**Background**

Machine builders and robot integrators load presses, lasers and bending cells with steel sheet. Suction cups fail on perforated or oily blanks. We want a pneumatic magnetic gripper that picks such sheet from above, sold from our catalogue to these firms. They fit several to one frame and expect them to run unattended.

**Goals**

- Pull-off force 135 N at 20 °C, without air, on mild steel from 3 mm. With a safety factor of four: 3.4 kg on level sheet, 2.9 kg at 2 mm and 1.4 kg at 1 mm.
- If the air fails, a held sheet stays held. A released gripper stays released for handling and shipping.
- Blanks down to 50 g drop when released.
- Grip or release within 0.1 s.
- No bare metal touches a flat sheet.
- Five million cycles on one set of seals.

**Constraints**

- Filtered air at 2.5 to 6 bar, proof pressure 9 bar, through G1/8 ports. No electric supply. It must release at the lowest pressure.
- -10 to +70 °C.
- At most 55 x 55 mm in section and 90 mm long, without fittings; at most 600 g.
- Rear adapter: four M6 on a 20 mm square, a 12 H7 centring recess, and a 4 H7 pin hole 15 mm from centre.
- Side bracket: four M5 on 14.5 x 58.5 mm.
- Installers add their own 4 mm round cylinder switches.
- 1,500 a year. A middle-priced product: cost matters, but a dropped sheet costs the customer more.
- We are a pneumatics maker with CNC lathes and mills, saws, presses and an assembly room. Regular suppliers cast, extrude, mould plastics and rubber, cut sheet, grind, heat-treat and plate.

## Design

**What the air has to beat**

A permanent magnet holds without air, so the air's hard task is letting go. At 2.5 bar it must beat the rated 135 N and seal friction. A 25 mm piston gives 0.25 MPa x 491 mm² = 123 N and fails. The next standard bore, 32 mm, gives 0.25 x 804 = 201 N. A 40 mm bore with the same 9 mm walls makes a 58 mm body, over the 55 mm limit. So the bore is 32 mm.

When the sheet squeezes the rubber, I estimate that the pull rises to 155 N. That leaves 46 N for friction. A spring for the forward stroke would take its force from that margin, and would push the magnet out again when the air is off, so air works both ways.

**A magnet inside the piston**

An ordinary cylinder could push a separate magnet on a rod, but the stroke then counts twice: 12 mm floor, 10 mm piston, 20 mm stroke, about 10 mm of rod gland, 25 mm magnet and another 20 mm stroke make 97 mm, against 90 allowed. A 12 mm rod would also cut the release force to 173 N. I put the magnet in the piston and close the bore with a thin non-magnetic face. No rod or moving seal meets the outside.

Overall length is 80.5 mm with a 20 mm stroke. A 30 mm stroke would make 90.5 mm.

**Strong close up, weak at 20 mm**

A plain axial disc magnet of equal pull would leave an estimated 4 N after the stroke, enough to keep a 0.4 kg blank. Instead, six NdFeB arc segments, north inside, stand between a steel core and a steel sleeve. Their front ends form two concentric poles close together, whose field dies away quickly. I estimate 0.23 N after the stroke; a 50 g blank weighs 0.49 N.

The segments are 25 mm long, 23 mm outside and 13 mm inside, of a 120 °C grade. Core and sleeve are free-cutting steel 11SMnPb30, turned and nickel plated. An aluminium ring plate behind the magnets keeps steel from bridging the poles there.

The outer pole stops 0.6 mm short of the face. With 0.9 mm of face and 0.5 mm of tread, it is 2.0 mm from the sheet.

**The thin face**

The face sees release pressure over a 26.5 mm bore. As a clamped plate at 6 bar its rim carries 0.75 x 0.6 x 13.25² / 0.9² = 98 MPa, and 146 MPa at proof. That repeats every cycle, so the nose cup is 7075-T6, not the softer housing alloy. In fatigue the 98 MPa is a swing of 49 MPa either way, against a handbook 159 MPa for smooth, bare metal; what the mean stress, the inner corner and the anodising take from that must still be worked out. It is turned in one piece with its flange, which is captive behind a shoulder in the front housing; air cannot blow it out.

**Stopping short of it**

The sleeve's collar lands on a 1.5 mm TPU ring. At 6 bar, air and the estimated pull press with 483 + 155 = 638 N on about 166 mm², or 3.8 MPa. With a modulus near 45 MPa the ring gives 0.13 mm at rest, and I estimate 0.2 mm in the blow, of the 0.6 mm gap. Softening at 70 °C and lasting set aren't in this sum. Set would bring the poles nearer the sheet and raise the pull, so both have to be worked out. A second TPU ring stops the return. Slits in both let air past the contact, so that it pushes on the piston inside and outside the ring from the start.

Two split acetal rings guide the piston, 14.9 mm over both, with 0.1 mm of play. The pole tip, 25 mm ahead, can swing 0.05 + 25 x 0.1/14.9 = 0.22 mm and has 0.5 mm of room.

**Parked without air**

At the closed end of the bore sits a steel latch disc. The steel head of the piston screw comes within 0.8 mm of it and leads the core's flux across. I estimate 5 N of hold, against about 1.4 N of piston weight.

**Two housings from one profile**

Both housings are sawn from one extruded 6063-T6 profile, then turned, milled and anodised. At 1,500 a year this uses some 120 m of profile, which pays for an extrusion die; casting dies would be harder to recover. The die also gives the undercut switch slots, two on each of two sides; entries milled wider at the rear let switches go in from the side.

A spigot centres the joint and an O-ring seals it. A 3 mm dowel in a radial slot clocks the halves, because the side bracket spans the seam. At 9 bar the joint is pushed apart with 0.9 x 1,134 = 1,021 N, or 255 N a screw. Four M5 screws at 3 N m preload about 3 / (0.2 x 0.005) = 3,000 N each.

Each G1/8 port opens into a ring groove and then a single 2.5 mm hole, which throttles the piston.

**What touches the sheet**

The pad is compression-moulded nitrile rubber with 20 tread sectors, each of two blocks. It snaps over a barb on the nose and can be changed without tools. The tread stands 0.5 mm above the metal face: more would cost pull, and less would leave little to wear. The stop that release at 2.5 bar calls for is a split ring, 28 mm outside and 24 mm inside, cut from 0.3 mm polyester film with 0.05 mm of adhesive and stuck to the face. It stands 0.35 mm high, level with the squeezed tread, so after 0.15 mm of wear the rubber no longer presses on the sheet. The stop then carries 155 N on 159 mm², or about 1 MPa. Its split lets air in behind an oily sheet, which a closed ring could hold like a suction cup.

**Bought parts and air lines**

Magnets, piston seal, three O-rings, screws and dowel are bought. The installer supplies fittings, hoses, switches and a bistable 5/2 valve. An emergency stop must leave that valve where it is. The gripper itself has no cable.

**Order of assembly, and service**

1. Stand the core on a 4 mm hexagon bit. Add ring plate, sleeve, small O-ring, piston disc and screw, and tighten to 2 N m.
2. Turn it over and push in the glued magnets three at a time, held by a ram until the glue sets. Fit seal and wear rings.
3. Fit damper and O-ring to the nose cup and press it into the front housing.
4. Snap the rear damper into the latch disc and bond the disc into the rear body. Add dowel, O-ring and piston.
5. Close with the tie screws, stick the stop to the face, then snap the pad on.

Four screws give access to the piston seal, wear rings and dampers. The latch disc and magnets are bonded and are not service parts. A worn stop is scraped off and replaced from the front.

**Check against the brief**

- Pull-off 135 N, payloads 3.4, 2.9 and 1.4 kg: estimates, to be tested. At 70 °C the magnets lose about 6% of their flux, so the pull falls to roughly 119 N and 3.4 kg keeps a factor of only 3.6. Whether four must also hold when hot is an open question to the buyer.
- Holding without air: expected, since the magnet pulls the piston towards the sheet; to be tested. Staying released: to be tested. Seal friction aside, the latch gives way at 5 / 1.4 = 3.6 times the piston's weight, and a knock in shipping can exceed that. Friction must be counted in, or the screw head brought nearer the latch disc.
- Release at 2.5 bar: 201 N against an estimated 155 N plus friction, to be tested. At -10 °C the pull rises by about 7%, to 166 N, which leaves 35 N for friction. Thick steel lying on the metal face, as with a worn-out tread, would need about 3 bar. This is the price of a thin gap. It would miss the brief, so the polyester stop on the metal face keeps the sheet where a new tread does, at the estimated 155 N. How the stop wears, how its adhesive stands up to oil, how well oily sheet grips once it rests there, and whether an oily 50 g blank still drops from it must be tested. If one of these fails, the stop's film, adhesive or shape must change.
- 50 g blanks, 0.1 s switching and five million cycles: to be tested.
- No metal contact: to be tested. The tread stands 0.5 mm proud when new, and I estimate that the sheet squeezes it by 0.15 mm. Once the tread is worn, the stop keeps the sheet off the metal.
- Proof pressure: face (146 MPa against a yield point near 500) and joint (255 N against 3,000 N a screw) hold by calculation; the whole body is to be tested. The M6 drill points end 1.5 mm under the bore's floor, so every unit gets a leak test.
- -10 to +70 °C: to be tested at both ends.
- Section: met, 50 mm over the housings and at most 50.5 mm over the stretched pad, against 55 mm. Length: met, 80.5 mm against 90 mm.
- Mass: met by estimate, 530 g against 600 g.
- Ports, adapter and bracket: met, with G1/8 ports, four M6 on a 20 mm square, a 12 H7 recess, a 4 H7 pin hole at 15 mm, and four M5 on 14.5 x (71.5 - 2 x 6.5) = 14.5 x 58.5 mm. Switch slots: met for size, 4.4 mm for 4 mm switches; sensing to be tested.
- Cost: not costed; the parts must be priced before the gripper goes into the catalogue.

Nothing leaves the body, so the robot must set the pad on the sheet.

design.py (build123d, millimetres) builds the pieces and their assembly, and ends with product, the parts list, where each made piece names the folder of its shop programs. Its other words: bodies: what moves as one, the first standing still; joins: how the copies of a body hold; joints: a tree, each at 0 in the pose drawn; flexible: thin and springy; stops: copies that meet at the end of a range; order: each copy with the way it comes from, and how far; show: about six seconds of the product at work; yearly: how many are made in a year; spec: the ratings, loads, sizes and flows of such a product; drives: what moves each axis; tools: tool points with their payload.

FILE: design.py
"""Pneumatic magnetic gripper, bore 32 mm.

A double-acting piston carries a ring of magnet segments between two steel poles. Air at the rear port drives
the poles up to the thin face of the nose, and a steel sheet is drawn onto the pad. Air at the front port pulls
them back to a steel latch disc, and the sheet drops. Without air the magnet keeps either position.
"""
import math

from build123d import *


# Threads: major diameter, pitch, tap drill
M5 = (5, 0.8, 4.2)
M6 = (6, 1.0, 5.0)
G18 = (9.728, 0.907, 8.8)  # G1/8 to ISO 228-1
DRILL_POINT = 140
EDGE = 0.3  # edge break and lead-in
FINE_EDGE = 0.2
SEAL_LEAD = 1.5  # length of the 20 degree lead-in that a seal passes
SEAL_FLARE = SEAL_LEAD * math.tan(math.radians(20))
PILOT_PLAY = 0.1  # on diameter, off the shaft; anodising takes 0.03 of it
CLOSE_PLAY = 0.06  # the same inside the piston; nickel takes 0.01 of it
BOND_GAP = 0.1  # on diameter, and between magnet segments
COAT_ROOM = 0.02  # an H7 hole is cut this much over its size; anodising takes 0.015 of it

# Extruded profile of both housings
WIDTH = 50
CORNER_R = 3
BAND_W = 26
BAND_H = 0.5
SLOT_PITCH = 10  # C-slots for 4 mm round cylinder switches
SLOT_D = 4.4
SLOT_MOUTH = 3.1
SLOT_CENTRE = 2.4  # depth under the band
SLOT_LIP_R = 0.3
SLOT_SIDES = (-1, 1)
HALF = WIDTH / 2
FLANK = HALF - BAND_H

# Heights
SEAM_Z = 50.5
HOUSING_L = 21
PAD_H = 9
TOP_Z = SEAM_Z + HOUSING_L
HEIGHT = TOP_Z + PAD_H
SEAM_EDGE = 0.15

# Switch entries and side mounting holes
ENTRY_W = 4.2
ENTRY_L = 16.5  # to the centre of its round end
MOUNT_PITCH = 14.5
MOUNT_END = 6.5  # from each end of the metal body
MOUNT_THREAD, MOUNT_DRILL = 6, 7.3  # depths

# Cylinder
BORE = 32
STROKE = 20
FLOOR_Z = 12  # blind bore
SOCKET_D = 38
SPIGOT_L = 4.5
SPIGOT_Z = SEAM_Z + SPIGOT_L
CORD, SPIGOT_RING_D, NOSE_RING_D = 1.5, 35, 29  # O-rings
GLAND_H, GLAND_W = 1.2, 2  # squeezes the cord by 20%
SPIGOT_RING_Z = SEAM_Z + 2.4

# Air ports G1/8 on +y, tapped right through the wall, for ISO 16030 studs up to 7.4 long
PORT_THREAD, PORT_DRILL = 11.5, 13  # to the tips of tap and drill
AIR_D = 2.5  # one such hole behind each port throttles the piston
GRIP_PORT_Z = FLOOR_Z - 2.5  # opens into the corner of the bore, behind the latch disc
RELEASE_PORT_Z = TOP_Z - 8.2

# Tie screws ISO 4762 M5 (3 N m, with threadlocker) and clocking dowel
TIE_PITCH = 36
TIE_SCREW_L = 40
TIE_HOLE_D = 5.5
HEAD_ROOM_D = 9.5
TIE_SEAT_Z = 19.5
TIE_THREAD, TIE_DRILL = 11, 13.5
DOWEL_D, DOWEL_L = 3, 10
DOWEL_R, DOWEL_ANGLE = 23, -65
DOWEL_AT = (DOWEL_R * math.cos(math.radians(DOWEL_ANGLE)), DOWEL_R * math.sin(math.radians(DOWEL_ANGLE)))
DOWEL_PRESS_D, DOWEL_PILOT_D, DOWEL_DRILL = 2.98, 2.8, 7
DOWEL_SLOT_W, DOWEL_SLOT_RUN, DOWEL_SLOT_DEPTH = 3.05, 0.6, 5.5  # radial, so that only the spigot centres

# Rear face for a robot adapter: 4 x M6, centring recess 12 H7, pin hole 4 H7
ADAPTER_PITCH = 20
ADAPTER_THREAD, ADAPTER_DRILL = 8, 9.6
CENTRING_D, CENTRING_DEPTH = 12 + COAT_ROOM, 3
PIN_D, PIN_AT = 4 + COAT_ROOM, (15, 0)
PIN_REAM, PIN_PILOT_D, PIN_DRILL = 6, 3.8, 7

# Pad
PAD_D = 50
PAD_HEEL_R = 0.5
PAD_MOUTH_D, PAD_MOUTH_DEPTH = 30.6, 1  # leaves a narrow seam round the face
PAD_GRIP = 0.8  # drawn at its free size; the nose stretches it by this on diameter
PAD_CORE_R, PAD_CORE_W, PAD_CORE_H = 19.6, 2.6, 5  # ring hollow in the underside, for even walls
TREAD_H = 0.5
SECTORS = 20
TREAD_GROOVE = 1.6
OUTER_BLOCK = (20.2, 24.5)  # radii of its nose and its back
INNER_BLOCK = (16, 18.7)  # radii of its nose and its hollow back
OUTER_NOSE_R, INNER_NOSE_R, INNER_BACK_R = 3.2, 2.4, 3.2
BLOCK_CORNER_R = 0.3

# Nose cup
FACE_D = 30
FACE_Z = HEIGHT - TREAD_H
FACE_T = 0.9
NOSE_BORE = 26.5
NOSE_FLOOR_R = 0.8
FLANGE_T = 2.5
FLANGE_D = SOCKET_D - 0.2
FLANGE_GAP = 0.15  # clear of the spigot, so that the tie screws clamp the solid seam
NOSE_Z = SPIGOT_Z + FLANGE_GAP
SOCKET_L = NOSE_Z + FLANGE_T - SEAM_Z
LIP_D, LIP_RAMP = 32.7, 1  # the nose's O-ring passes the port untouched
LIP_LAND = 2.3  # the O-ring seals on this last length of the lip
NOSE_PRESS = 0.04  # the land next to the flange is tight in the housing
GALLERY_W = 3  # ring groove behind the release port
NOSE_RING_Z = TOP_Z - 1.9
BEAD_H, BARB_H, BARB_LAND, BARB_RAMP = 3, 0.6, 0.3, 1  # the pad's bead snaps behind the barb
NOSE_L = FACE_Z - NOSE_Z

# Stop on the face, so that steel on a worn tread still lets go at the lowest pressure
STOP_D, STOP_BORE, STOP_SPLIT = 28, 24, 2  # the pad passes it untouched
STOP_H = 0.35  # film 0.3 and adhesive 0.05; level with the squeezed tread

# Dampers of polyurethane, 95 Shore A
FRONT_SEAT_D, FRONT_DAMPER_BORE, FRONT_DAMPER_T = 34.5, 27, 1.5
DAMPER_GRIP = 0.3  # the front one is tight in its seat, on diameter, and the spigot traps it there
REAR_SEAT_D, REAR_DAMPER_BORE, REAR_DAMPER_T = 19, 11, 2.8
REAR_SEAT_DEPTH, REAR_SEAT_LEAD = 2, 0.5
FOOT_BARB, FOOT_H, FOOT_PLAY = 0.4, 0.8, 0.2  # the rear one's foot snaps into an undercut in the latch disc
SLITS, SLIT_W, SLIT_DEPTH = 4, 2.5, 0.6

# Latch disc
LATCH_D = BORE - BOND_GAP
LATCH_T = 4.5
LATCH_HUB_D, LATCH_HUB_H = 23, 2.5  # leaves a ring groove behind the grip port
LATCH_AIR_AT = (0, 13.5)  # the groove feeds this hole whichever way the disc is turned

# Piston disc
DISC_D, DISC_T = 31.6, 10
SEAL_ROOT_D, SEAL_GROOVE_W, SEAL_AT = 24, 3.5, 6.8  # groove of a 32 x 24 x 3.25 piston seal
SEAL_W, SEAL_PRELOAD, SEAL_WAIST = 3.25, 0.25, 1.6
HEAD_RECESS, PISTON_SCREW_L = 3, 10  # ISO 4762 M5: 2 N m with threadlocker, before the magnets go in
STUB_D, STUB_L = 9, 10
CENTRE_GLAND_D, CENTRE_GLAND_DEPTH = STUB_D + 2 * GLAND_H, 1.8  # seals radially, whatever the clamp gap is
CLAMP_GAP = 0.3  # stub and ring plate stop short of the disc, so the plate clamps the sleeve's ledge

# Magnetic circuit
MAGNET_D, MAGNET_BORE, MAGNET_L, SEGMENTS = 23, 13, 25, 6
POLE_GAP = 0.6  # outer pole to the inside of the face as the collar meets the damper, which gives 0.2 in a 6 bar stroke
CORE_SETBACK = 0.1  # of core and magnets; a pole that stood far past the magnets would saturate
CORE_THREAD, CORE_DRILL = 9.5, 12
KEY_AF, KEY_DEPTH, KEY_PILOT_D, KEY_DRILL = 4, 3, 4.1, 3.8  # a 4 mm hexagon key holds the core against the screw
LEDGE_BORE, PLATE_T = 18, 4
SLEEVE_D, SLEEVE_TIP_D = 31.5, 25.5

# Wear rings, one behind the seal and one at the front of the collar
WEAR_ROOT_D, WEAR_W, WEAR_GROOVE_W = 29, 2.5, 2.7
WEAR_PLAY, WEAR_SPLIT = 0.1, 2
DISC_WEAR_AT, SLEEVE_WEAR_AT = 2.5, 4.9  # groove centres from each piece's rear

DISC_Z = FLOOR_Z + LATCH_T - REAR_SEAT_DEPTH + REAR_DAMPER_T
SLEEVE_Z = DISC_Z + DISC_T
POLE_Z = FACE_Z - FACE_T - POLE_GAP - STROKE
MAGNET_Z = POLE_Z - CORE_SETBACK - MAGNET_L
PLATE_Z = MAGNET_Z - PLATE_T
SLEEVE_L = POLE_Z - SLEEVE_Z
COLLAR_L = NOSE_Z - STROKE - SLEEVE_Z
LEDGE_T = PLATE_Z - SLEEVE_Z
DISC_L = DISC_T + LEDGE_T - CLAMP_GAP  # with the pilot that centres the sleeve

# Ratings
LOW_BAR, HIGH_BAR, PROOF_BAR = 2.5, 6, 9
NEWTONS_A_BAR = math.pi * BORE**2 / 40
# Thinner sheet saturates: 115 N on 2 mm, 55 N on 1 mm.
HOLD_N = 135
PAYLOAD_KG = 3.4  # a quarter of the pull-off force; so 2.9 on 2 mm sheet and 1.4 on 1 mm


class Turned(BasePartObject):
    """A half section (radius, z) revolved about Z."""

    def __init__(self, *points, mode=Mode.ADD):
        with BuildPart() as turned:
            with BuildSketch(Plane.XZ):
                Polygon(*points, align=None)
            revolve(axis=Axis.Z)
        super().__init__(turned.part, mode=mode)


def point_length(drill):
    return drill / 2 / math.tan(math.radians(DRILL_POINT / 2))


def blind_hole(d, depth, drill, drilled, flat=False):
    """Half section of a chamfered hole under z = 0: tapped or reamed to depth, drilled further."""
    tip = drilled if flat else drilled + point_length(drill)
    return [(0, 0), (d / 2 + FINE_EDGE, 0), (d / 2, -FINE_EDGE), (d / 2, -depth),
            (drill / 2, -depth), (drill / 2, -drilled), (0, -tip)]


def tapped_hole(thread, depth, drilled, flat=False):
    return blind_hole(thread[0], depth, thread[2], drilled, flat)


def recess(d, depth):
    """Half section of a chamfered counterbore under z = 0."""
    return [(0, 0), (d / 2 + EDGE, 0), (d / 2, -EDGE), (d / 2, -depth), (0, -depth)]


def groove(root_d, outer_d, z, width):
    """Half section of a ring groove centred on z."""
    return [(root_d / 2, z - width / 2), (outer_d / 2, z - width / 2),
            (outer_d / 2, z + width / 2), (root_d / 2, z + width / 2)]


def side_plane(x, y, z):
    """The band that looks along (x, y), with its origin at height z and its y axis up."""
    return Plane((x * HALF, y * HALF, z), x_dir=(-y, x, 0), z_dir=(x, y, 0))


def square_of(pitch):
    return [(x * pitch / 2, y * pitch / 2) for x, y in ((1, 1), (-1, 1), (-1, -1), (1, -1))]


def profile_outline():
    """Rounded square with a raised band on each side."""
    with BuildSketch() as outline:
        RectangleRounded(2 * FLANK, 2 * FLANK, CORNER_R)
        with PolarLocations(FLANK, 4):
            Polygon((0, -BAND_W / 2 - BAND_H), (BAND_H, -BAND_W / 2),
                    (BAND_H, BAND_W / 2), (0, BAND_W / 2 + BAND_H), align=None)
    return outline.sketch


def profile_slots():
    """The switch slots, with rounded lips."""
    with BuildSketch() as slot:
        with Locations((-SLOT_CENTRE, 0)):
            Circle(SLOT_D / 2)
        Rectangle(SLOT_CENTRE, SLOT_MOUTH, align=(Align.MAX, Align.CENTER))
        Rectangle(BAND_H, SLOT_D, align=(Align.MIN, Align.CENTER))
        fillet([v for v in slot.vertices() if math.isclose(abs(v.Y), SLOT_MOUTH / 2)], SLOT_LIP_R)
    with BuildSketch() as slots:
        for side in SLOT_SIDES:
            with Locations(Location((side * HALF, 0), 90 - 90 * side)), GridLocations(0, SLOT_PITCH, 1, 2):
                add(slot.sketch)
    return slots.sketch


def tread_sector():
    """The two blocks of one sector, which lies along +x."""
    half_angle = math.pi / SECTORS
    apex = TREAD_GROOVE / 2 / math.sin(half_angle)
    spread = (PAD_D / 2 - apex) * math.tan(half_angle)
    with BuildSketch() as sector:
        with Locations((INNER_BLOCK[0], 0)):
            SlotOverall(PAD_D, 2 * INNER_NOSE_R, align=(Align.MIN, Align.CENTER))
        with Locations((INNER_BLOCK[1], 0)):
            SlotOverall(PAD_D, 2 * INNER_BACK_R, align=(Align.MIN, Align.CENTER), mode=Mode.SUBTRACT)
        with Locations((OUTER_BLOCK[0], 0)):
            SlotOverall(PAD_D, 2 * OUTER_NOSE_R, align=(Align.MIN, Align.CENTER))
        Polygon((apex, 0), (PAD_D / 2, -spread), (PAD_D / 2, spread), align=None, mode=Mode.INTERSECT)
        Circle(OUTER_BLOCK[1], mode=Mode.INTERSECT)
        fillet([v for v in sector.vertices() if abs(v.Y) > BLOCK_CORNER_R], BLOCK_CORNER_R)
    return sector.sketch


SPIGOT_R = (SOCKET_D - PILOT_PLAY) / 2
SPIGOT_OUTSIDE = [(SPIGOT_R, SEAM_Z), (SPIGOT_R, SPIGOT_Z - EDGE), (SPIGOT_R - EDGE, SPIGOT_Z)]
BODY_INSIDE = [(BORE / 2, FLOOR_Z), (BORE / 2, SPIGOT_Z - SEAL_LEAD), (BORE / 2 + SEAL_FLARE, SPIGOT_Z)]


def make_rear_body():
    """Cylinder with a blind bore and a sealed spigot. Origin: middle of the rear face."""
    with BuildPart() as body:
        extrude(profile_outline(), SEAM_Z)
        chamfer(body.edges().group_by(Axis.Z)[0], EDGE)
        chamfer(body.edges().group_by(Axis.Z)[-1], SEAM_EDGE)
        extrude(profile_slots(), SEAM_Z, mode=Mode.SUBTRACT)
        # Switch entries
        with BuildSketch(*[side_plane(side, 0, 0) for side in SLOT_SIDES]):
            with GridLocations(SLOT_PITCH, 0, 2, 1):
                SlotCenterToCenter(2 * ENTRY_L, ENTRY_W, rotation=90)
        extrude(amount=-SLOT_CENTRE, mode=Mode.SUBTRACT)
        # Side mounting holes, M5
        with Locations(side_plane(0, -1, MOUNT_END)), GridLocations(MOUNT_PITCH, 0, 2, 1):
            Turned(*tapped_hole(M5, MOUNT_THREAD, MOUNT_DRILL), mode=Mode.SUBTRACT)
        # Spigot with its O-ring groove, and the bore with its lead-in
        Turned((0, SEAM_Z), *SPIGOT_OUTSIDE, (0, SPIGOT_Z))
        Turned(*groove(SOCKET_D - 2 * GLAND_H, SOCKET_D, SPIGOT_RING_Z, GLAND_W), mode=Mode.SUBTRACT)
        Turned((0, FLOOR_Z), *BODY_INSIDE, (0, SPIGOT_Z), mode=Mode.SUBTRACT)
        # Grip port G1/8
        with Locations(side_plane(0, 1, GRIP_PORT_Z)):
            Turned(*tapped_hole(G18, PORT_THREAD, PORT_DRILL, flat=True), mode=Mode.SUBTRACT)
        # Dowel seat
        with Locations((*DOWEL_AT, SEAM_Z)):
            Turned(*blind_hole(DOWEL_PRESS_D, DOWEL_L / 2, DOWEL_PILOT_D, DOWEL_DRILL), mode=Mode.SUBTRACT)
        # Tie screw holes and the adapter's holes in the rear face
        with Locations(Plane((0, 0, 0), x_dir=(1, 0, 0), z_dir=(0, 0, -1))):
            with Locations(*square_of(TIE_PITCH)):
                Hole(TIE_HOLE_D / 2, SEAM_Z)
                Turned(*recess(HEAD_ROOM_D, TIE_SEAT_Z), mode=Mode.SUBTRACT)
            with Locations(*square_of(ADAPTER_PITCH)):
                Turned(*tapped_hole(M6, ADAPTER_THREAD, ADAPTER_DRILL), mode=Mode.SUBTRACT)
            with Locations(PIN_AT):
                Turned(*blind_hole(PIN_D, PIN_REAM, PIN_PILOT_D, PIN_DRILL), mode=Mode.SUBTRACT)
            Turned(*recess(CENTRING_D, CENTRING_DEPTH), mode=Mode.SUBTRACT)
    return body.part


LIP_STEP = HOUSING_L - LIP_LAND - LIP_RAMP
HOUSING_INSIDE = [(SOCKET_D / 2 + SEAL_FLARE, 0), (SOCKET_D / 2, SEAL_LEAD), (SOCKET_D / 2, SOCKET_L),
                  (LIP_D / 2 + SEAL_FLARE, SOCKET_L), (LIP_D / 2, SOCKET_L + SEAL_LEAD), (LIP_D / 2, LIP_STEP),
                  (BORE / 2, LIP_STEP + LIP_RAMP), (BORE / 2, HOUSING_L - EDGE), (BORE / 2 + EDGE, HOUSING_L)]


def make_front_housing():
    """Its lip holds the nose cup against the air. Origin: middle of the seam."""
    with BuildPart() as housing:
        extrude(profile_outline(), HOUSING_L)
        chamfer(housing.edges().group_by(Axis.Z)[0], SEAM_EDGE)
        chamfer(housing.edges().group_by(Axis.Z)[-1], EDGE)
        extrude(profile_slots(), HOUSING_L, mode=Mode.SUBTRACT)
        # Side mounting holes, M5
        with Locations(side_plane(0, -1, HOUSING_L - MOUNT_END)), GridLocations(MOUNT_PITCH, 0, 2, 1):
            Turned(*tapped_hole(M5, MOUNT_THREAD, MOUNT_DRILL), mode=Mode.SUBTRACT)
        # Socket and lip
        Turned((0, 0), *HOUSING_INSIDE, (0, HOUSING_L), mode=Mode.SUBTRACT)
        # Release port G1/8
        with Locations(side_plane(0, 1, RELEASE_PORT_Z - SEAM_Z)):
            Turned(*tapped_hole(G18, PORT_THREAD, PORT_DRILL, flat=True), mode=Mode.SUBTRACT)
        # Blind threads of the tie screws, and the dowel's slot
        with Locations(*[Plane((x, y, 0), z_dir=(0, 0, -1)) for x, y in square_of(TIE_PITCH)]):
            Turned(*tapped_hole(M5, TIE_THREAD, TIE_DRILL), mode=Mode.SUBTRACT)
        with BuildSketch(), PolarLocations(DOWEL_R, 1, DOWEL_ANGLE):
            SlotCenterToCenter(DOWEL_SLOT_RUN, DOWEL_SLOT_W)
        extrude(amount=DOWEL_SLOT_DEPTH, mode=Mode.SUBTRACT)
        chamfer(housing.edges(Select.LAST).group_by(Axis.Z)[0], EDGE)
    return housing.part


def barb(neck_r, z):
    """Half section of the barb, for a pad whose underside is at z."""
    crest_r = neck_r + BARB_H
    return [(neck_r, z + BEAD_H), (crest_r, z + BEAD_H), (crest_r, z + BEAD_H + BARB_LAND),
            (neck_r, z + BEAD_H + BARB_LAND + BARB_RAMP)]


BARREL_R = (BORE - PILOT_PLAY) / 2
BARREL_L = TOP_Z - NOSE_Z
SEAT_R = (LIP_D + NOSE_PRESS) / 2
GALLERY_Z = RELEASE_PORT_Z - NOSE_Z
# Flange, press land, barrel and barb
NOSE_OUTSIDE = [(FLANGE_D / 2 - FINE_EDGE, 0), (FLANGE_D / 2, FINE_EDGE), (FLANGE_D / 2, FLANGE_T - EDGE),
                (FLANGE_D / 2 - EDGE, FLANGE_T), (SEAT_R, FLANGE_T), (SEAT_R, GALLERY_Z - 1),
                (BARREL_R, GALLERY_Z + 1), (BARREL_R, BARREL_L - EDGE),
                (FACE_D / 2 + BARB_H, BARREL_L), (FACE_D / 2, BARREL_L), *barb(FACE_D / 2, BARREL_L),
                (FACE_D / 2, NOSE_L - EDGE), (FACE_D / 2 - EDGE, NOSE_L)]
# Damper seat and the poles' room
NOSE_INSIDE = [(FRONT_SEAT_D / 2 + FINE_EDGE, 0), (FRONT_SEAT_D / 2, FINE_EDGE), (FRONT_SEAT_D / 2, FRONT_DAMPER_T),
               (NOSE_BORE / 2 + EDGE, FRONT_DAMPER_T), (NOSE_BORE / 2, FRONT_DAMPER_T + EDGE),
               (NOSE_BORE / 2, NOSE_L - FACE_T)]


def make_nose_cup():
    """Closed, non-magnetic working face. Origin: rear of its flange."""
    root_d = BORE - 2 * GLAND_H
    with BuildPart() as nose:
        Turned(*NOSE_OUTSIDE, (0, NOSE_L), (0, NOSE_L - FACE_T), *NOSE_INSIDE[::-1])
        fillet(nose.edges().filter_by_position(Axis.Z, NOSE_L - FACE_T - 0.01, NOSE_L - FACE_T + 0.01), NOSE_FLOOR_R)
        # O-ring groove and air gallery
        Turned(*groove(root_d, BORE, NOSE_RING_Z - NOSE_Z, GLAND_W), mode=Mode.SUBTRACT)
        Turned(*groove(root_d, FLANGE_D, GALLERY_Z, GALLERY_W), mode=Mode.SUBTRACT)
        # Air hole
        with Locations(side_plane(0, 1, GALLERY_Z)):
            Hole(AIR_D / 2, HALF)
    return nose.part


def make_face_stop():
    """Split ring of adhesive film; air gets in behind the sheet through the split. Origin: middle of its underside."""
    with BuildPart() as stop:
        with BuildSketch():
            Circle(STOP_D / 2)
            Circle(STOP_BORE / 2, mode=Mode.SUBTRACT)
            Rectangle(STOP_D, STOP_SPLIT, align=(Align.MIN, Align.CENTER), mode=Mode.SUBTRACT)
        extrude(amount=STOP_H)
    return stop.part


def make_pad():
    """Treaded friction ring. Origin: middle of its underside."""
    bore_r, base_h = (FACE_D - PAD_GRIP) / 2, PAD_H - TREAD_H
    sector = tread_sector()
    with BuildPart() as pad:
        Turned((bore_r, 0), (PAD_D / 2, 0), (PAD_D / 2, base_h), (bore_r, base_h), *barb(bore_r, 0)[::-1])
        fillet(pad.edges().filter_by(GeomType.CIRCLE).group_by(Axis.Z)[0], PAD_HEEL_R)
        with Locations((0, 0, base_h)):
            Hole(PAD_MOUTH_D / 2, PAD_MOUTH_DEPTH)
        with BuildSketch(Plane.XZ), Locations((PAD_CORE_R, 0)):
            SlotOverall(2 * PAD_CORE_H, PAD_CORE_W, rotation=90)
        revolve(axis=Axis.Z, mode=Mode.SUBTRACT)
        with BuildSketch(Plane.XY.offset(base_h)):
            with PolarLocations(0, SECTORS, start_angle=180 / SECTORS):
                add(sector)
        extrude(amount=TREAD_H)
    return pad.part


def damper(outer_d, bore_d, thickness, foot_d=None):
    """Bumper ring with air slits in the face that the piston meets."""
    with BuildPart() as ring:
        with BuildSketch():
            Circle(outer_d / 2)
        extrude(amount=thickness)
        if foot_d:
            Cylinder(foot_d / 2, FOOT_H, align=(Align.CENTER, Align.CENTER, Align.MIN))
        Hole(bore_d / 2)
        with BuildSketch(Plane.XY.offset(thickness)):
            with PolarLocations((outer_d + bore_d) / 4, SLITS, start_angle=180 / SLITS):
                Rectangle(outer_d - bore_d, SLIT_W)
        extrude(amount=-SLIT_DEPTH, mode=Mode.SUBTRACT)
    return ring.part


def make_front_damper():
    return damper(FRONT_SEAT_D + DAMPER_GRIP, FRONT_DAMPER_BORE, FRONT_DAMPER_T)


def make_rear_damper():
    return damper(REAR_SEAT_D - FOOT_PLAY, REAR_DAMPER_BORE, REAR_DAMPER_T, REAR_SEAT_D + 2 * FOOT_BARB)


LATCH_FLOOR = LATCH_T - REAR_SEAT_DEPTH
LATCH_OUTSIDE = [(LATCH_HUB_D / 2 - EDGE, 0), (LATCH_HUB_D / 2, EDGE), (LATCH_HUB_D / 2, LATCH_HUB_H),
                 (LATCH_D / 2 - EDGE, LATCH_HUB_H), (LATCH_D / 2, LATCH_HUB_H + EDGE),
                 (LATCH_D / 2, LATCH_T - FINE_EDGE), (LATCH_D / 2 - FINE_EDGE, LATCH_T)]
LATCH_INSIDE = [(REAR_SEAT_D / 2, LATCH_FLOOR), (REAR_SEAT_D / 2, LATCH_T - REAR_SEAT_LEAD),
                (REAR_SEAT_D / 2 + REAR_SEAT_LEAD, LATCH_T)]
UNDERCUT_D, UNDERCUT_W = REAR_SEAT_D + 2 * FOOT_BARB + FOOT_PLAY, FOOT_H + FOOT_PLAY


def make_latch_disc():
    """Steel disc that the magnet clings to when released. Origin: the face bonded to the bore's floor."""
    with BuildPart() as latch:
        Turned((0, 0), *LATCH_OUTSIDE, *LATCH_INSIDE[::-1], (0, LATCH_FLOOR))
        Turned(*groove(0, UNDERCUT_D, LATCH_FLOOR + UNDERCUT_W / 2, UNDERCUT_W), mode=Mode.SUBTRACT)
        with Locations(LATCH_AIR_AT):
            Hole(AIR_D / 2)
    return latch.part


PILOT_R = (LEDGE_BORE - CLOSE_PLAY) / 2
DISC_OUTSIDE = [(DISC_D / 2 - EDGE, 0), (DISC_D / 2, EDGE), (DISC_D / 2, DISC_T - EDGE), (DISC_D / 2 - EDGE, DISC_T),
                (PILOT_R, DISC_T), (PILOT_R, DISC_L - EDGE), (PILOT_R - EDGE, DISC_L)]
DISC_REAR = [(HEAD_ROOM_D / 2 + EDGE, 0), (HEAD_ROOM_D / 2, EDGE), (HEAD_ROOM_D / 2, HEAD_RECESS),
             (TIE_HOLE_D / 2, HEAD_RECESS)]
GLAND_FLOOR = DISC_L - CENTRE_GLAND_DEPTH
STUB_SOCKET = STUB_L - PLATE_T
DISC_FRONT = [(TIE_HOLE_D / 2, DISC_L - STUB_SOCKET), (STUB_D / 2, DISC_L - STUB_SOCKET),
              (STUB_D / 2, GLAND_FLOOR - FINE_EDGE), (STUB_D / 2 + FINE_EDGE, GLAND_FLOOR),
              (CENTRE_GLAND_D / 2, GLAND_FLOOR), (CENTRE_GLAND_D / 2, DISC_L - EDGE), (CENTRE_GLAND_D / 2 + EDGE, DISC_L)]


def make_piston_disc():
    """Carries the piston seal and the rear wear ring, and centres the sleeve. Origin: middle of its rear face."""
    with BuildPart() as disc:
        Turned(*DISC_OUTSIDE, *DISC_FRONT[::-1], *DISC_REAR[::-1])
        Turned(*groove(SEAL_ROOT_D, BORE, SEAL_AT, SEAL_GROOVE_W), mode=Mode.SUBTRACT)
        Turned(*groove(WEAR_ROOT_D, BORE, DISC_WEAR_AT, WEAR_GROOVE_W), mode=Mode.SUBTRACT)
    return disc.part


STUB_R = (STUB_D - CLOSE_PLAY) / 2
CORE_R = (MAGNET_BORE - BOND_GAP) / 2
CORE_OUTSIDE = [(STUB_R - EDGE, -STUB_L), (STUB_R, EDGE - STUB_L), (STUB_R, 0), (CORE_R - FINE_EDGE, 0),
                (CORE_R, FINE_EDGE), (CORE_R, MAGNET_L - EDGE), (CORE_R - EDGE, MAGNET_L)]
KEY_MOUTH_D = KEY_AF / math.cos(math.radians(30)) + FINE_EDGE
KEY_PILOT = [(0, 0), (KEY_MOUTH_D / 2, 0), (KEY_PILOT_D / 2, (KEY_PILOT_D - KEY_MOUTH_D) / 2),
             (KEY_PILOT_D / 2, -KEY_DRILL), (0, -KEY_DRILL - point_length(KEY_PILOT_D))]


def make_core():
    """Inner pole, with a tapped stub for the piston screw and a socket for the key. Origin: the stub's shoulder."""
    with BuildPart() as core:
        Turned((0, -STUB_L), *CORE_OUTSIDE, (0, MAGNET_L))
        with Locations(Plane((0, 0, -STUB_L), z_dir=(0, 0, -1))):
            Turned(*tapped_hole(M5, CORE_THREAD, CORE_DRILL), mode=Mode.SUBTRACT)
        with Locations((0, 0, MAGNET_L)):
            Turned(*KEY_PILOT, mode=Mode.SUBTRACT)
        with BuildSketch(Plane.XY.offset(MAGNET_L)):
            RegularPolygon(KEY_AF / 2, 6, major_radius=False)
        extrude(amount=-KEY_DEPTH, mode=Mode.SUBTRACT)
    return core.part


SLEEVE_BORE = MAGNET_D + BOND_GAP
SLEEVE_OUTSIDE = [(SLEEVE_D / 2 - EDGE, 0), (SLEEVE_D / 2, EDGE), (SLEEVE_D / 2, COLLAR_L - FINE_EDGE),
                  (SLEEVE_D / 2 - FINE_EDGE, COLLAR_L), (SLEEVE_TIP_D / 2, COLLAR_L),
                  (SLEEVE_TIP_D / 2, SLEEVE_L - EDGE), (SLEEVE_TIP_D / 2 - EDGE, SLEEVE_L)]
SLEEVE_INSIDE = [(LEDGE_BORE / 2 + EDGE, 0), (LEDGE_BORE / 2, EDGE), (LEDGE_BORE / 2, LEDGE_T - FINE_EDGE),
                 (LEDGE_BORE / 2 + FINE_EDGE, LEDGE_T), (SLEEVE_BORE / 2, LEDGE_T),
                 (SLEEVE_BORE / 2, SLEEVE_L - EDGE), (SLEEVE_BORE / 2 + EDGE, SLEEVE_L)]


def make_sleeve_yoke():
    """Outer pole; its collar carries the front wear ring and meets the front damper. Origin: its rear face."""
    with BuildPart() as sleeve:
        Turned(*SLEEVE_OUTSIDE, *SLEEVE_INSIDE[::-1])
        Turned(*groove(WEAR_ROOT_D, BORE, SLEEVE_WEAR_AT, WEAR_GROOVE_W), mode=Mode.SUBTRACT)
    return sleeve.part


PLATE_D = SLEEVE_BORE - CLOSE_PLAY


def make_ring_plate():
    """Non-magnetic ring behind the magnets. It centres the poles, and the core's shoulder clamps the sleeve through it."""
    with BuildPart() as plate:
        with BuildSketch():
            Circle(PLATE_D / 2)
            Circle(STUB_D / 2, mode=Mode.SUBTRACT)
        extrude(amount=PLATE_T)
        chamfer(plate.edges().filter_by(GeomType.CIRCLE), EDGE)
    return plate.part


def make_wear_ring():
    """Split guide ring. Origin: its centre."""
    with BuildPart() as ring:
        with BuildSketch():
            Circle((BORE - WEAR_PLAY) / 2)
            Circle(WEAR_ROOT_D / 2, mode=Mode.SUBTRACT)
            Rectangle(BORE, WEAR_SPLIT, align=(Align.MIN, Align.CENTER), mode=Mode.SUBTRACT)
        extrude(amount=WEAR_W / 2, both=True)
    return ring.part


def make_magnet():
    """One arc segment, which lies along +x. Origin: on the piston's axis, level with its rear end."""
    half_angle = math.pi / SEGMENTS
    apex = BOND_GAP / 2 / math.sin(half_angle)
    spread = (MAGNET_D - apex) * math.tan(half_angle)
    with BuildPart() as magnet:
        with BuildSketch():
            Circle(MAGNET_D / 2)
            Circle(MAGNET_BORE / 2, mode=Mode.SUBTRACT)
            Polygon((apex, 0), (MAGNET_D, -spread), (MAGNET_D, spread), align=None, mode=Mode.INTERSECT)
        extrude(amount=MAGNET_L)
        chamfer(magnet.edges().filter_by(Plane.XY), FINE_EDGE)
    return magnet.part


def make_piston_seal():
    middle_r = (BORE + SEAL_ROOT_D) / 4
    span = (BORE - SEAL_ROOT_D) / 2 + 2 * SEAL_PRELOAD - SEAL_WAIST
    with BuildPart() as seal:
        with BuildSketch(Plane.XZ), Locations((middle_r, 0)):
            Rectangle(span, SEAL_WAIST)
            with GridLocations(span, 0, 2, 1):
                SlotOverall(SEAL_W, SEAL_WAIST, rotation=90)
        revolve(axis=Axis.Z)
    return seal.part


def make_o_ring(bore):
    with BuildPart() as ring:
        Torus((bore + CORD) / 2, CORD / 2)
    return ring.part


def make_cap_screw(length):
    """ISO 4762 M5."""
    d, head_d, head_h, key, key_depth = M5[0], 8.5, 5, KEY_AF, 2.75
    with BuildPart() as screw:
        Cylinder(head_d / 2, head_h, align=(Align.CENTER, Align.CENTER, Align.MIN))
        Cylinder(d / 2, length, align=(Align.CENTER, Align.CENTER, Align.MAX))
        rims = screw.edges().filter_by(GeomType.CIRCLE).sort_by(Axis.Z)
        chamfer([rims[0], rims[-1]], 0.5)
        with BuildSketch(Plane.XY.offset(head_h)):
            RegularPolygon(key / 2, 6, major_radius=False)
        extrude(amount=-key_depth, mode=Mode.SUBTRACT)
    return screw.part


def make_dowel():
    """ISO 2338."""
    with BuildPart() as dowel:
        Cylinder(DOWEL_D / 2, DOWEL_L, align=(Align.CENTER, Align.CENTER, Align.MIN))
        chamfer(dowel.edges().filter_by(GeomType.CIRCLE), EDGE)
    return dowel.part


if __name__ == "__main__":
    tie_screw, wear_ring, magnet = make_cap_screw(TIE_SCREW_L), make_wear_ring(), make_magnet()
    over = (180, 0, 0)
    assembly = Compound(children=[
        Location((0, 0, 0)) * make_rear_body(),  # Rear body-1
        Location((0, 0, SEAM_Z)) * make_front_housing(),  # Front housing-1
        Location((0, 0, NOSE_Z)) * make_nose_cup(),  # Nose cup-1
        Location((0, 0, FACE_Z)) * make_face_stop(),  # Face stop-1
        Location((0, 0, TOP_Z)) * make_pad(),  # Pad-1
        Location((0, 0, FLOOR_Z)) * make_latch_disc(),  # Latch disc-1
        Location((0, 0, DISC_Z - REAR_DAMPER_T)) * make_rear_damper(),  # Rear damper-1
        Location((0, 0, NOSE_Z + FRONT_DAMPER_T), over) * make_front_damper(),  # Front damper-1
        Location((0, 0, SPIGOT_RING_Z)) * make_o_ring(SPIGOT_RING_D),  # Spigot O-ring-1
        Location((0, 0, NOSE_RING_Z)) * make_o_ring(NOSE_RING_D),  # Nose O-ring-1
        Location((*DOWEL_AT, SEAM_Z - DOWEL_L / 2)) * make_dowel(),  # Dowel-1
        *[Location((x, y, TIE_SEAT_Z), over) * tie_screw for x, y in square_of(TIE_PITCH)],  # Tie screw
        Location((0, 0, DISC_Z)) * make_piston_disc(),  # Piston disc-1
        Location((0, 0, DISC_Z + SEAL_AT)) * make_piston_seal(),  # Piston seal-1
        Location((0, 0, DISC_Z + HEAD_RECESS), over) * make_cap_screw(PISTON_SCREW_L),  # Piston screw-1
        Location((0, 0, DISC_Z + DISC_L - CENTRE_GLAND_DEPTH / 2)) * make_o_ring(STUB_D),  # Centre O-ring-1
        Location((0, 0, MAGNET_Z)) * make_core(),  # Core-1
        Location((0, 0, SLEEVE_Z)) * make_sleeve_yoke(),  # Sleeve yoke-1
        *[Location((0, 0, MAGNET_Z), (0, 0, 360 / SEGMENTS * k)) * magnet for k in range(SEGMENTS)],  # Magnet
        Location((0, 0, PLATE_Z)) * make_ring_plate(),  # Ring plate-1
        Location((0, 0, DISC_Z + DISC_WEAR_AT)) * wear_ring,  # Wear ring-1
        Location((0, 0, SLEEVE_Z + SLEEVE_WEAR_AT), (0, 0, 180)) * wear_ring,  # Wear ring-2
    ])

UP, DOWN = [0, 0, 1], [0, 0, -1]
ANODISED = "natural anodised aluminium"
POLE_STEEL = {"material": "free-cutting steel 11SMnPb30", "finish": "nickel"}
MAGNETS = [f"Magnet-{k + 1}" for k in range(SEGMENTS)]

product = {
    "name": "Pneumatic magnetic gripper, bore 32",
    "yearly": 1500,
    "pieces": {
        "Rear body": {"folder": "rear_body", "material": "aluminium 6063-T6", "finish": ANODISED},
        "Front housing": {"folder": "front_housing", "material": "aluminium 6063-T6", "finish": ANODISED},
        "Nose cup": {"folder": "nose_cup", "material": "aluminium 7075-T6", "finish": ANODISED},
        "Face stop": {"folder": "face_stop", "material": "polyester (PET)", "finish": "white plastic"},
        "Pad": {"folder": "pad", "material": "rubber NBR", "finish": "black rubber"},
        "Latch disc": {"folder": "latch_disc", **POLE_STEEL},
        "Rear damper": {"folder": "rear_damper", "material": "TPU", "finish": "#d9b44a plastic"},
        "Front damper": {"folder": "front_damper", "material": "TPU", "finish": "#d9b44a plastic"},
        "Piston disc": {"folder": "piston_disc", "material": "aluminium 6061-T6", "finish": "aluminium"},
        "Core": {"folder": "core", **POLE_STEEL},
        "Sleeve yoke": {"folder": "sleeve_yoke", **POLE_STEEL},
        "Ring plate": {"folder": "ring_plate", "material": "aluminium 6061-T6", "finish": "aluminium"},
        "Wear ring": {"folder": "wear_ring", "material": "acetal (POM)", "finish": "white plastic", "flexible": True},
        # Arc segments as for motors, ground to +0/-0.05 and magnetised straight through their thickness
        "Magnet": {"bought": f"NdFeB arc segment magnet {MAGNET_D} x {MAGNET_BORE} x {MAGNET_L}, {360 // SEGMENTS} deg, "
                             "N45H 120 C, north inside, nickel plated",
                   "material": "NdFeB", "finish": "nickel", "grams": 8.7},
        "Piston seal": {"bought": "double-acting pneumatic piston seal 32 x 24 x 3.25, NBR 80 Shore A",
                        "material": "rubber NBR", "finish": "black rubber", "grams": 1.2},
        "Spigot O-ring": {"bought": f"ORING {SPIGOT_RING_D}x{CORD}", "material": "rubber NBR"},
        "Nose O-ring": {"bought": f"ORING {NOSE_RING_D}x{CORD}", "material": "rubber NBR"},
        "Centre O-ring": {"bought": f"ORING {STUB_D}x{CORD}", "material": "rubber NBR"},
        # Class 8.8 steel: its head leads the core's flux into the latch disc
        "Piston screw": {"bought": f"ISO4762 M5x{PISTON_SCREW_L}", "finish": "zinc steel"},
        "Tie screw": {"bought": f"ISO4762 M5x{TIE_SCREW_L}", "finish": "stainless steel"},
        "Dowel": {"bought": f"ISO2338 {DOWEL_D}x{DOWEL_L}"},
    },
    "bodies": {
        "housing": ["Rear body-1", "Front housing-1"],
        "piston": ["Piston disc-1", "Piston seal-1", "Piston screw-1", "Centre O-ring-1", "Core-1", "Sleeve yoke-1",
                   *MAGNETS, "Ring plate-1", "Wear ring-1", "Wear ring-2"],
    },
    "joins": [
        ["Latch disc-1", "Rear body-1", "glue"],
        ["Rear damper-1", "Latch disc-1", "snap"],
        ["Front damper-1", "Nose cup-1", "press"],
        ["Dowel-1", "Rear body-1", "press"],
        ["Nose cup-1", "Front housing-1", "press"],
        ["Face stop-1", "Nose cup-1", "glue"],
        ["Pad-1", "Nose cup-1", "snap"],
        *[[segment, pole, "glue"] for segment in MAGNETS for pole in ("Core-1", "Sleeve yoke-1")],
        # The split rings spring into their grooves and are free to turn there
        ["Wear ring-1", "Piston disc-1", "snap"],
        ["Wear ring-2", "Sleeve yoke-1", "snap"],
    ],
    # The round piston is also free to turn, which changes nothing
    "joints": [{"name": "grip", "type": "slide", "on": "housing", "moves": "piston",
                "at": [0, 0, SLEEVE_Z], "axis": UP, "range": [0, STROKE]}],
    # The stops are where the dampers are first met; the poles never reach the face
    "stops": [{"joint": "grip", "at": 0, "between": ["Piston disc-1", "Rear damper-1"]},
              {"joint": "grip", "at": STROKE, "between": ["Sleeve yoke-1", "Front damper-1"]}],
    # Supply: air at 2.5 to 6 bar from the installer's bistable 5/2 valve to the two G1/8 ports.
    # The gripper is sold without fittings and switches, and has no electric part.
    "drives": [{"joint": "grip", "by": ["Rear body-1", "Piston disc-1"], "speed": 500,
                "rated": round(LOW_BAR * NEWTONS_A_BAR), "peak": round(HIGH_BAR * NEWTONS_A_BAR)}],
    "tools": [{"on": "Pad-1", "at": [0, 0, HEIGHT], "payload_kg": PAYLOAD_KG}],
    "order": [
        # The core stands on a hexagon bit while the piston is screwed together. The magnets follow: a ram pushes
        # them out of a brass guide onto the ring plate, and holds them until the glue has set.
        {"group": "piston", "steps": [
            {"put": ["Core-1"]},
            {"put": ["Ring plate-1"], "from": DOWN, "travel": 15},
            {"put": ["Sleeve yoke-1"], "from": DOWN, "travel": 40},
            {"put": ["Centre O-ring-1"], "from": DOWN, "travel": 10},
            {"put": ["Piston disc-1"], "from": DOWN, "travel": 10},
            {"put": ["Piston screw-1"], "from": DOWN, "travel": 15},
            {"put": MAGNETS[::2], "from": UP, "travel": 30},
            {"put": MAGNETS[1::2], "from": UP, "travel": 30},
            {"put": ["Piston seal-1"], "from": DOWN, "travel": 15},
            {"put": ["Wear ring-1"], "from": DOWN, "travel": 10},
            {"put": ["Wear ring-2"], "from": UP, "travel": 32},
        ]},
        {"group": "nose", "steps": [
            {"put": ["Nose cup-1"]},
            {"put": ["Front damper-1"], "from": DOWN, "travel": 10},
            {"put": ["Nose O-ring-1"], "from": UP, "travel": 15},
            {"put": ["Front housing-1"], "from": UP, "travel": 35},
        ]},
        {"group": "latch", "steps": [
            {"put": ["Latch disc-1"]},
            {"put": ["Rear damper-1"], "from": UP, "travel": 10},
        ]},
        {"put": ["Rear body-1"]},
        {"put": ["@latch"], "from": UP, "travel": 48},
        {"put": ["Dowel-1"], "from": UP, "travel": 15},
        {"put": ["Spigot O-ring-1"], "from": UP, "travel": 10},
        {"put": ["@piston"], "from": UP, "travel": 45},
        {"put": ["@nose"], "from": UP, "travel": 20},
        {"put": [f"Tie screw-{k}" for k in (1, 2, 3, 4)], "from": DOWN, "travel": 65},
        {"put": ["Face stop-1"], "from": UP, "travel": 15},
        {"put": ["Pad-1"], "from": UP, "travel": 15},
    ],
    "show": [{"move": {"grip": STROKE}, "seconds": 1.2}, {"move": {"grip": STROKE}, "seconds": 0.6},
             {"move": {"grip": 0}, "seconds": 1.2}] * 2,
    "spec": {
        "size": [WIDTH, WIDTH, HEIGHT],
        "grams": 530,
        "mates": [["Rear body-1", "G1/8"], ["Front housing-1", "G1/8"], ["Rear body-1", "M5"],
                  ["Front housing-1", "M5"], ["Rear body-1", "M6"]],
        # The piston's work is to pull the magnet off the sheet at the lowest pressure
        "work": [{"drive": "grip", "by": "fluid", "out": "grip", "travel": STROKE, "newtons": HOLD_N,
                  "rated": round(LOW_BAR * NEWTONS_A_BAR)}],
        "loads": [{"in": "Rear body-1", "bar": PROOF_BAR}, {"in": "Nose cup-1", "bar": PROOF_BAR},
                  {"on": "Pad-1", "newtons": HOLD_N, "way": DOWN},
                  {"on": "Nose cup-1", "newtons": 250, "way": DOWN, "at": [0, 0, FACE_Z]},  # a hand's full force
                  {"joint": "grip", "newtons": round(HIGH_BAR * NEWTONS_A_BAR) + HOLD_N}],
        "flows": [
            {"of": "air", "bar": HIGH_BAR, "bore": 2, "in": [0, HALF - 2, GRIP_PORT_Z],
             "out": [0, 0, DISC_Z + STROKE / 2], "open": {"grip": STROKE}},
            {"of": "air", "bar": HIGH_BAR, "bore": 2, "in": [0, HALF - 2, RELEASE_PORT_Z],
             "out": [0, 0, POLE_Z + STROKE / 2], "open": {"grip": 0}},
        ],
    },
}
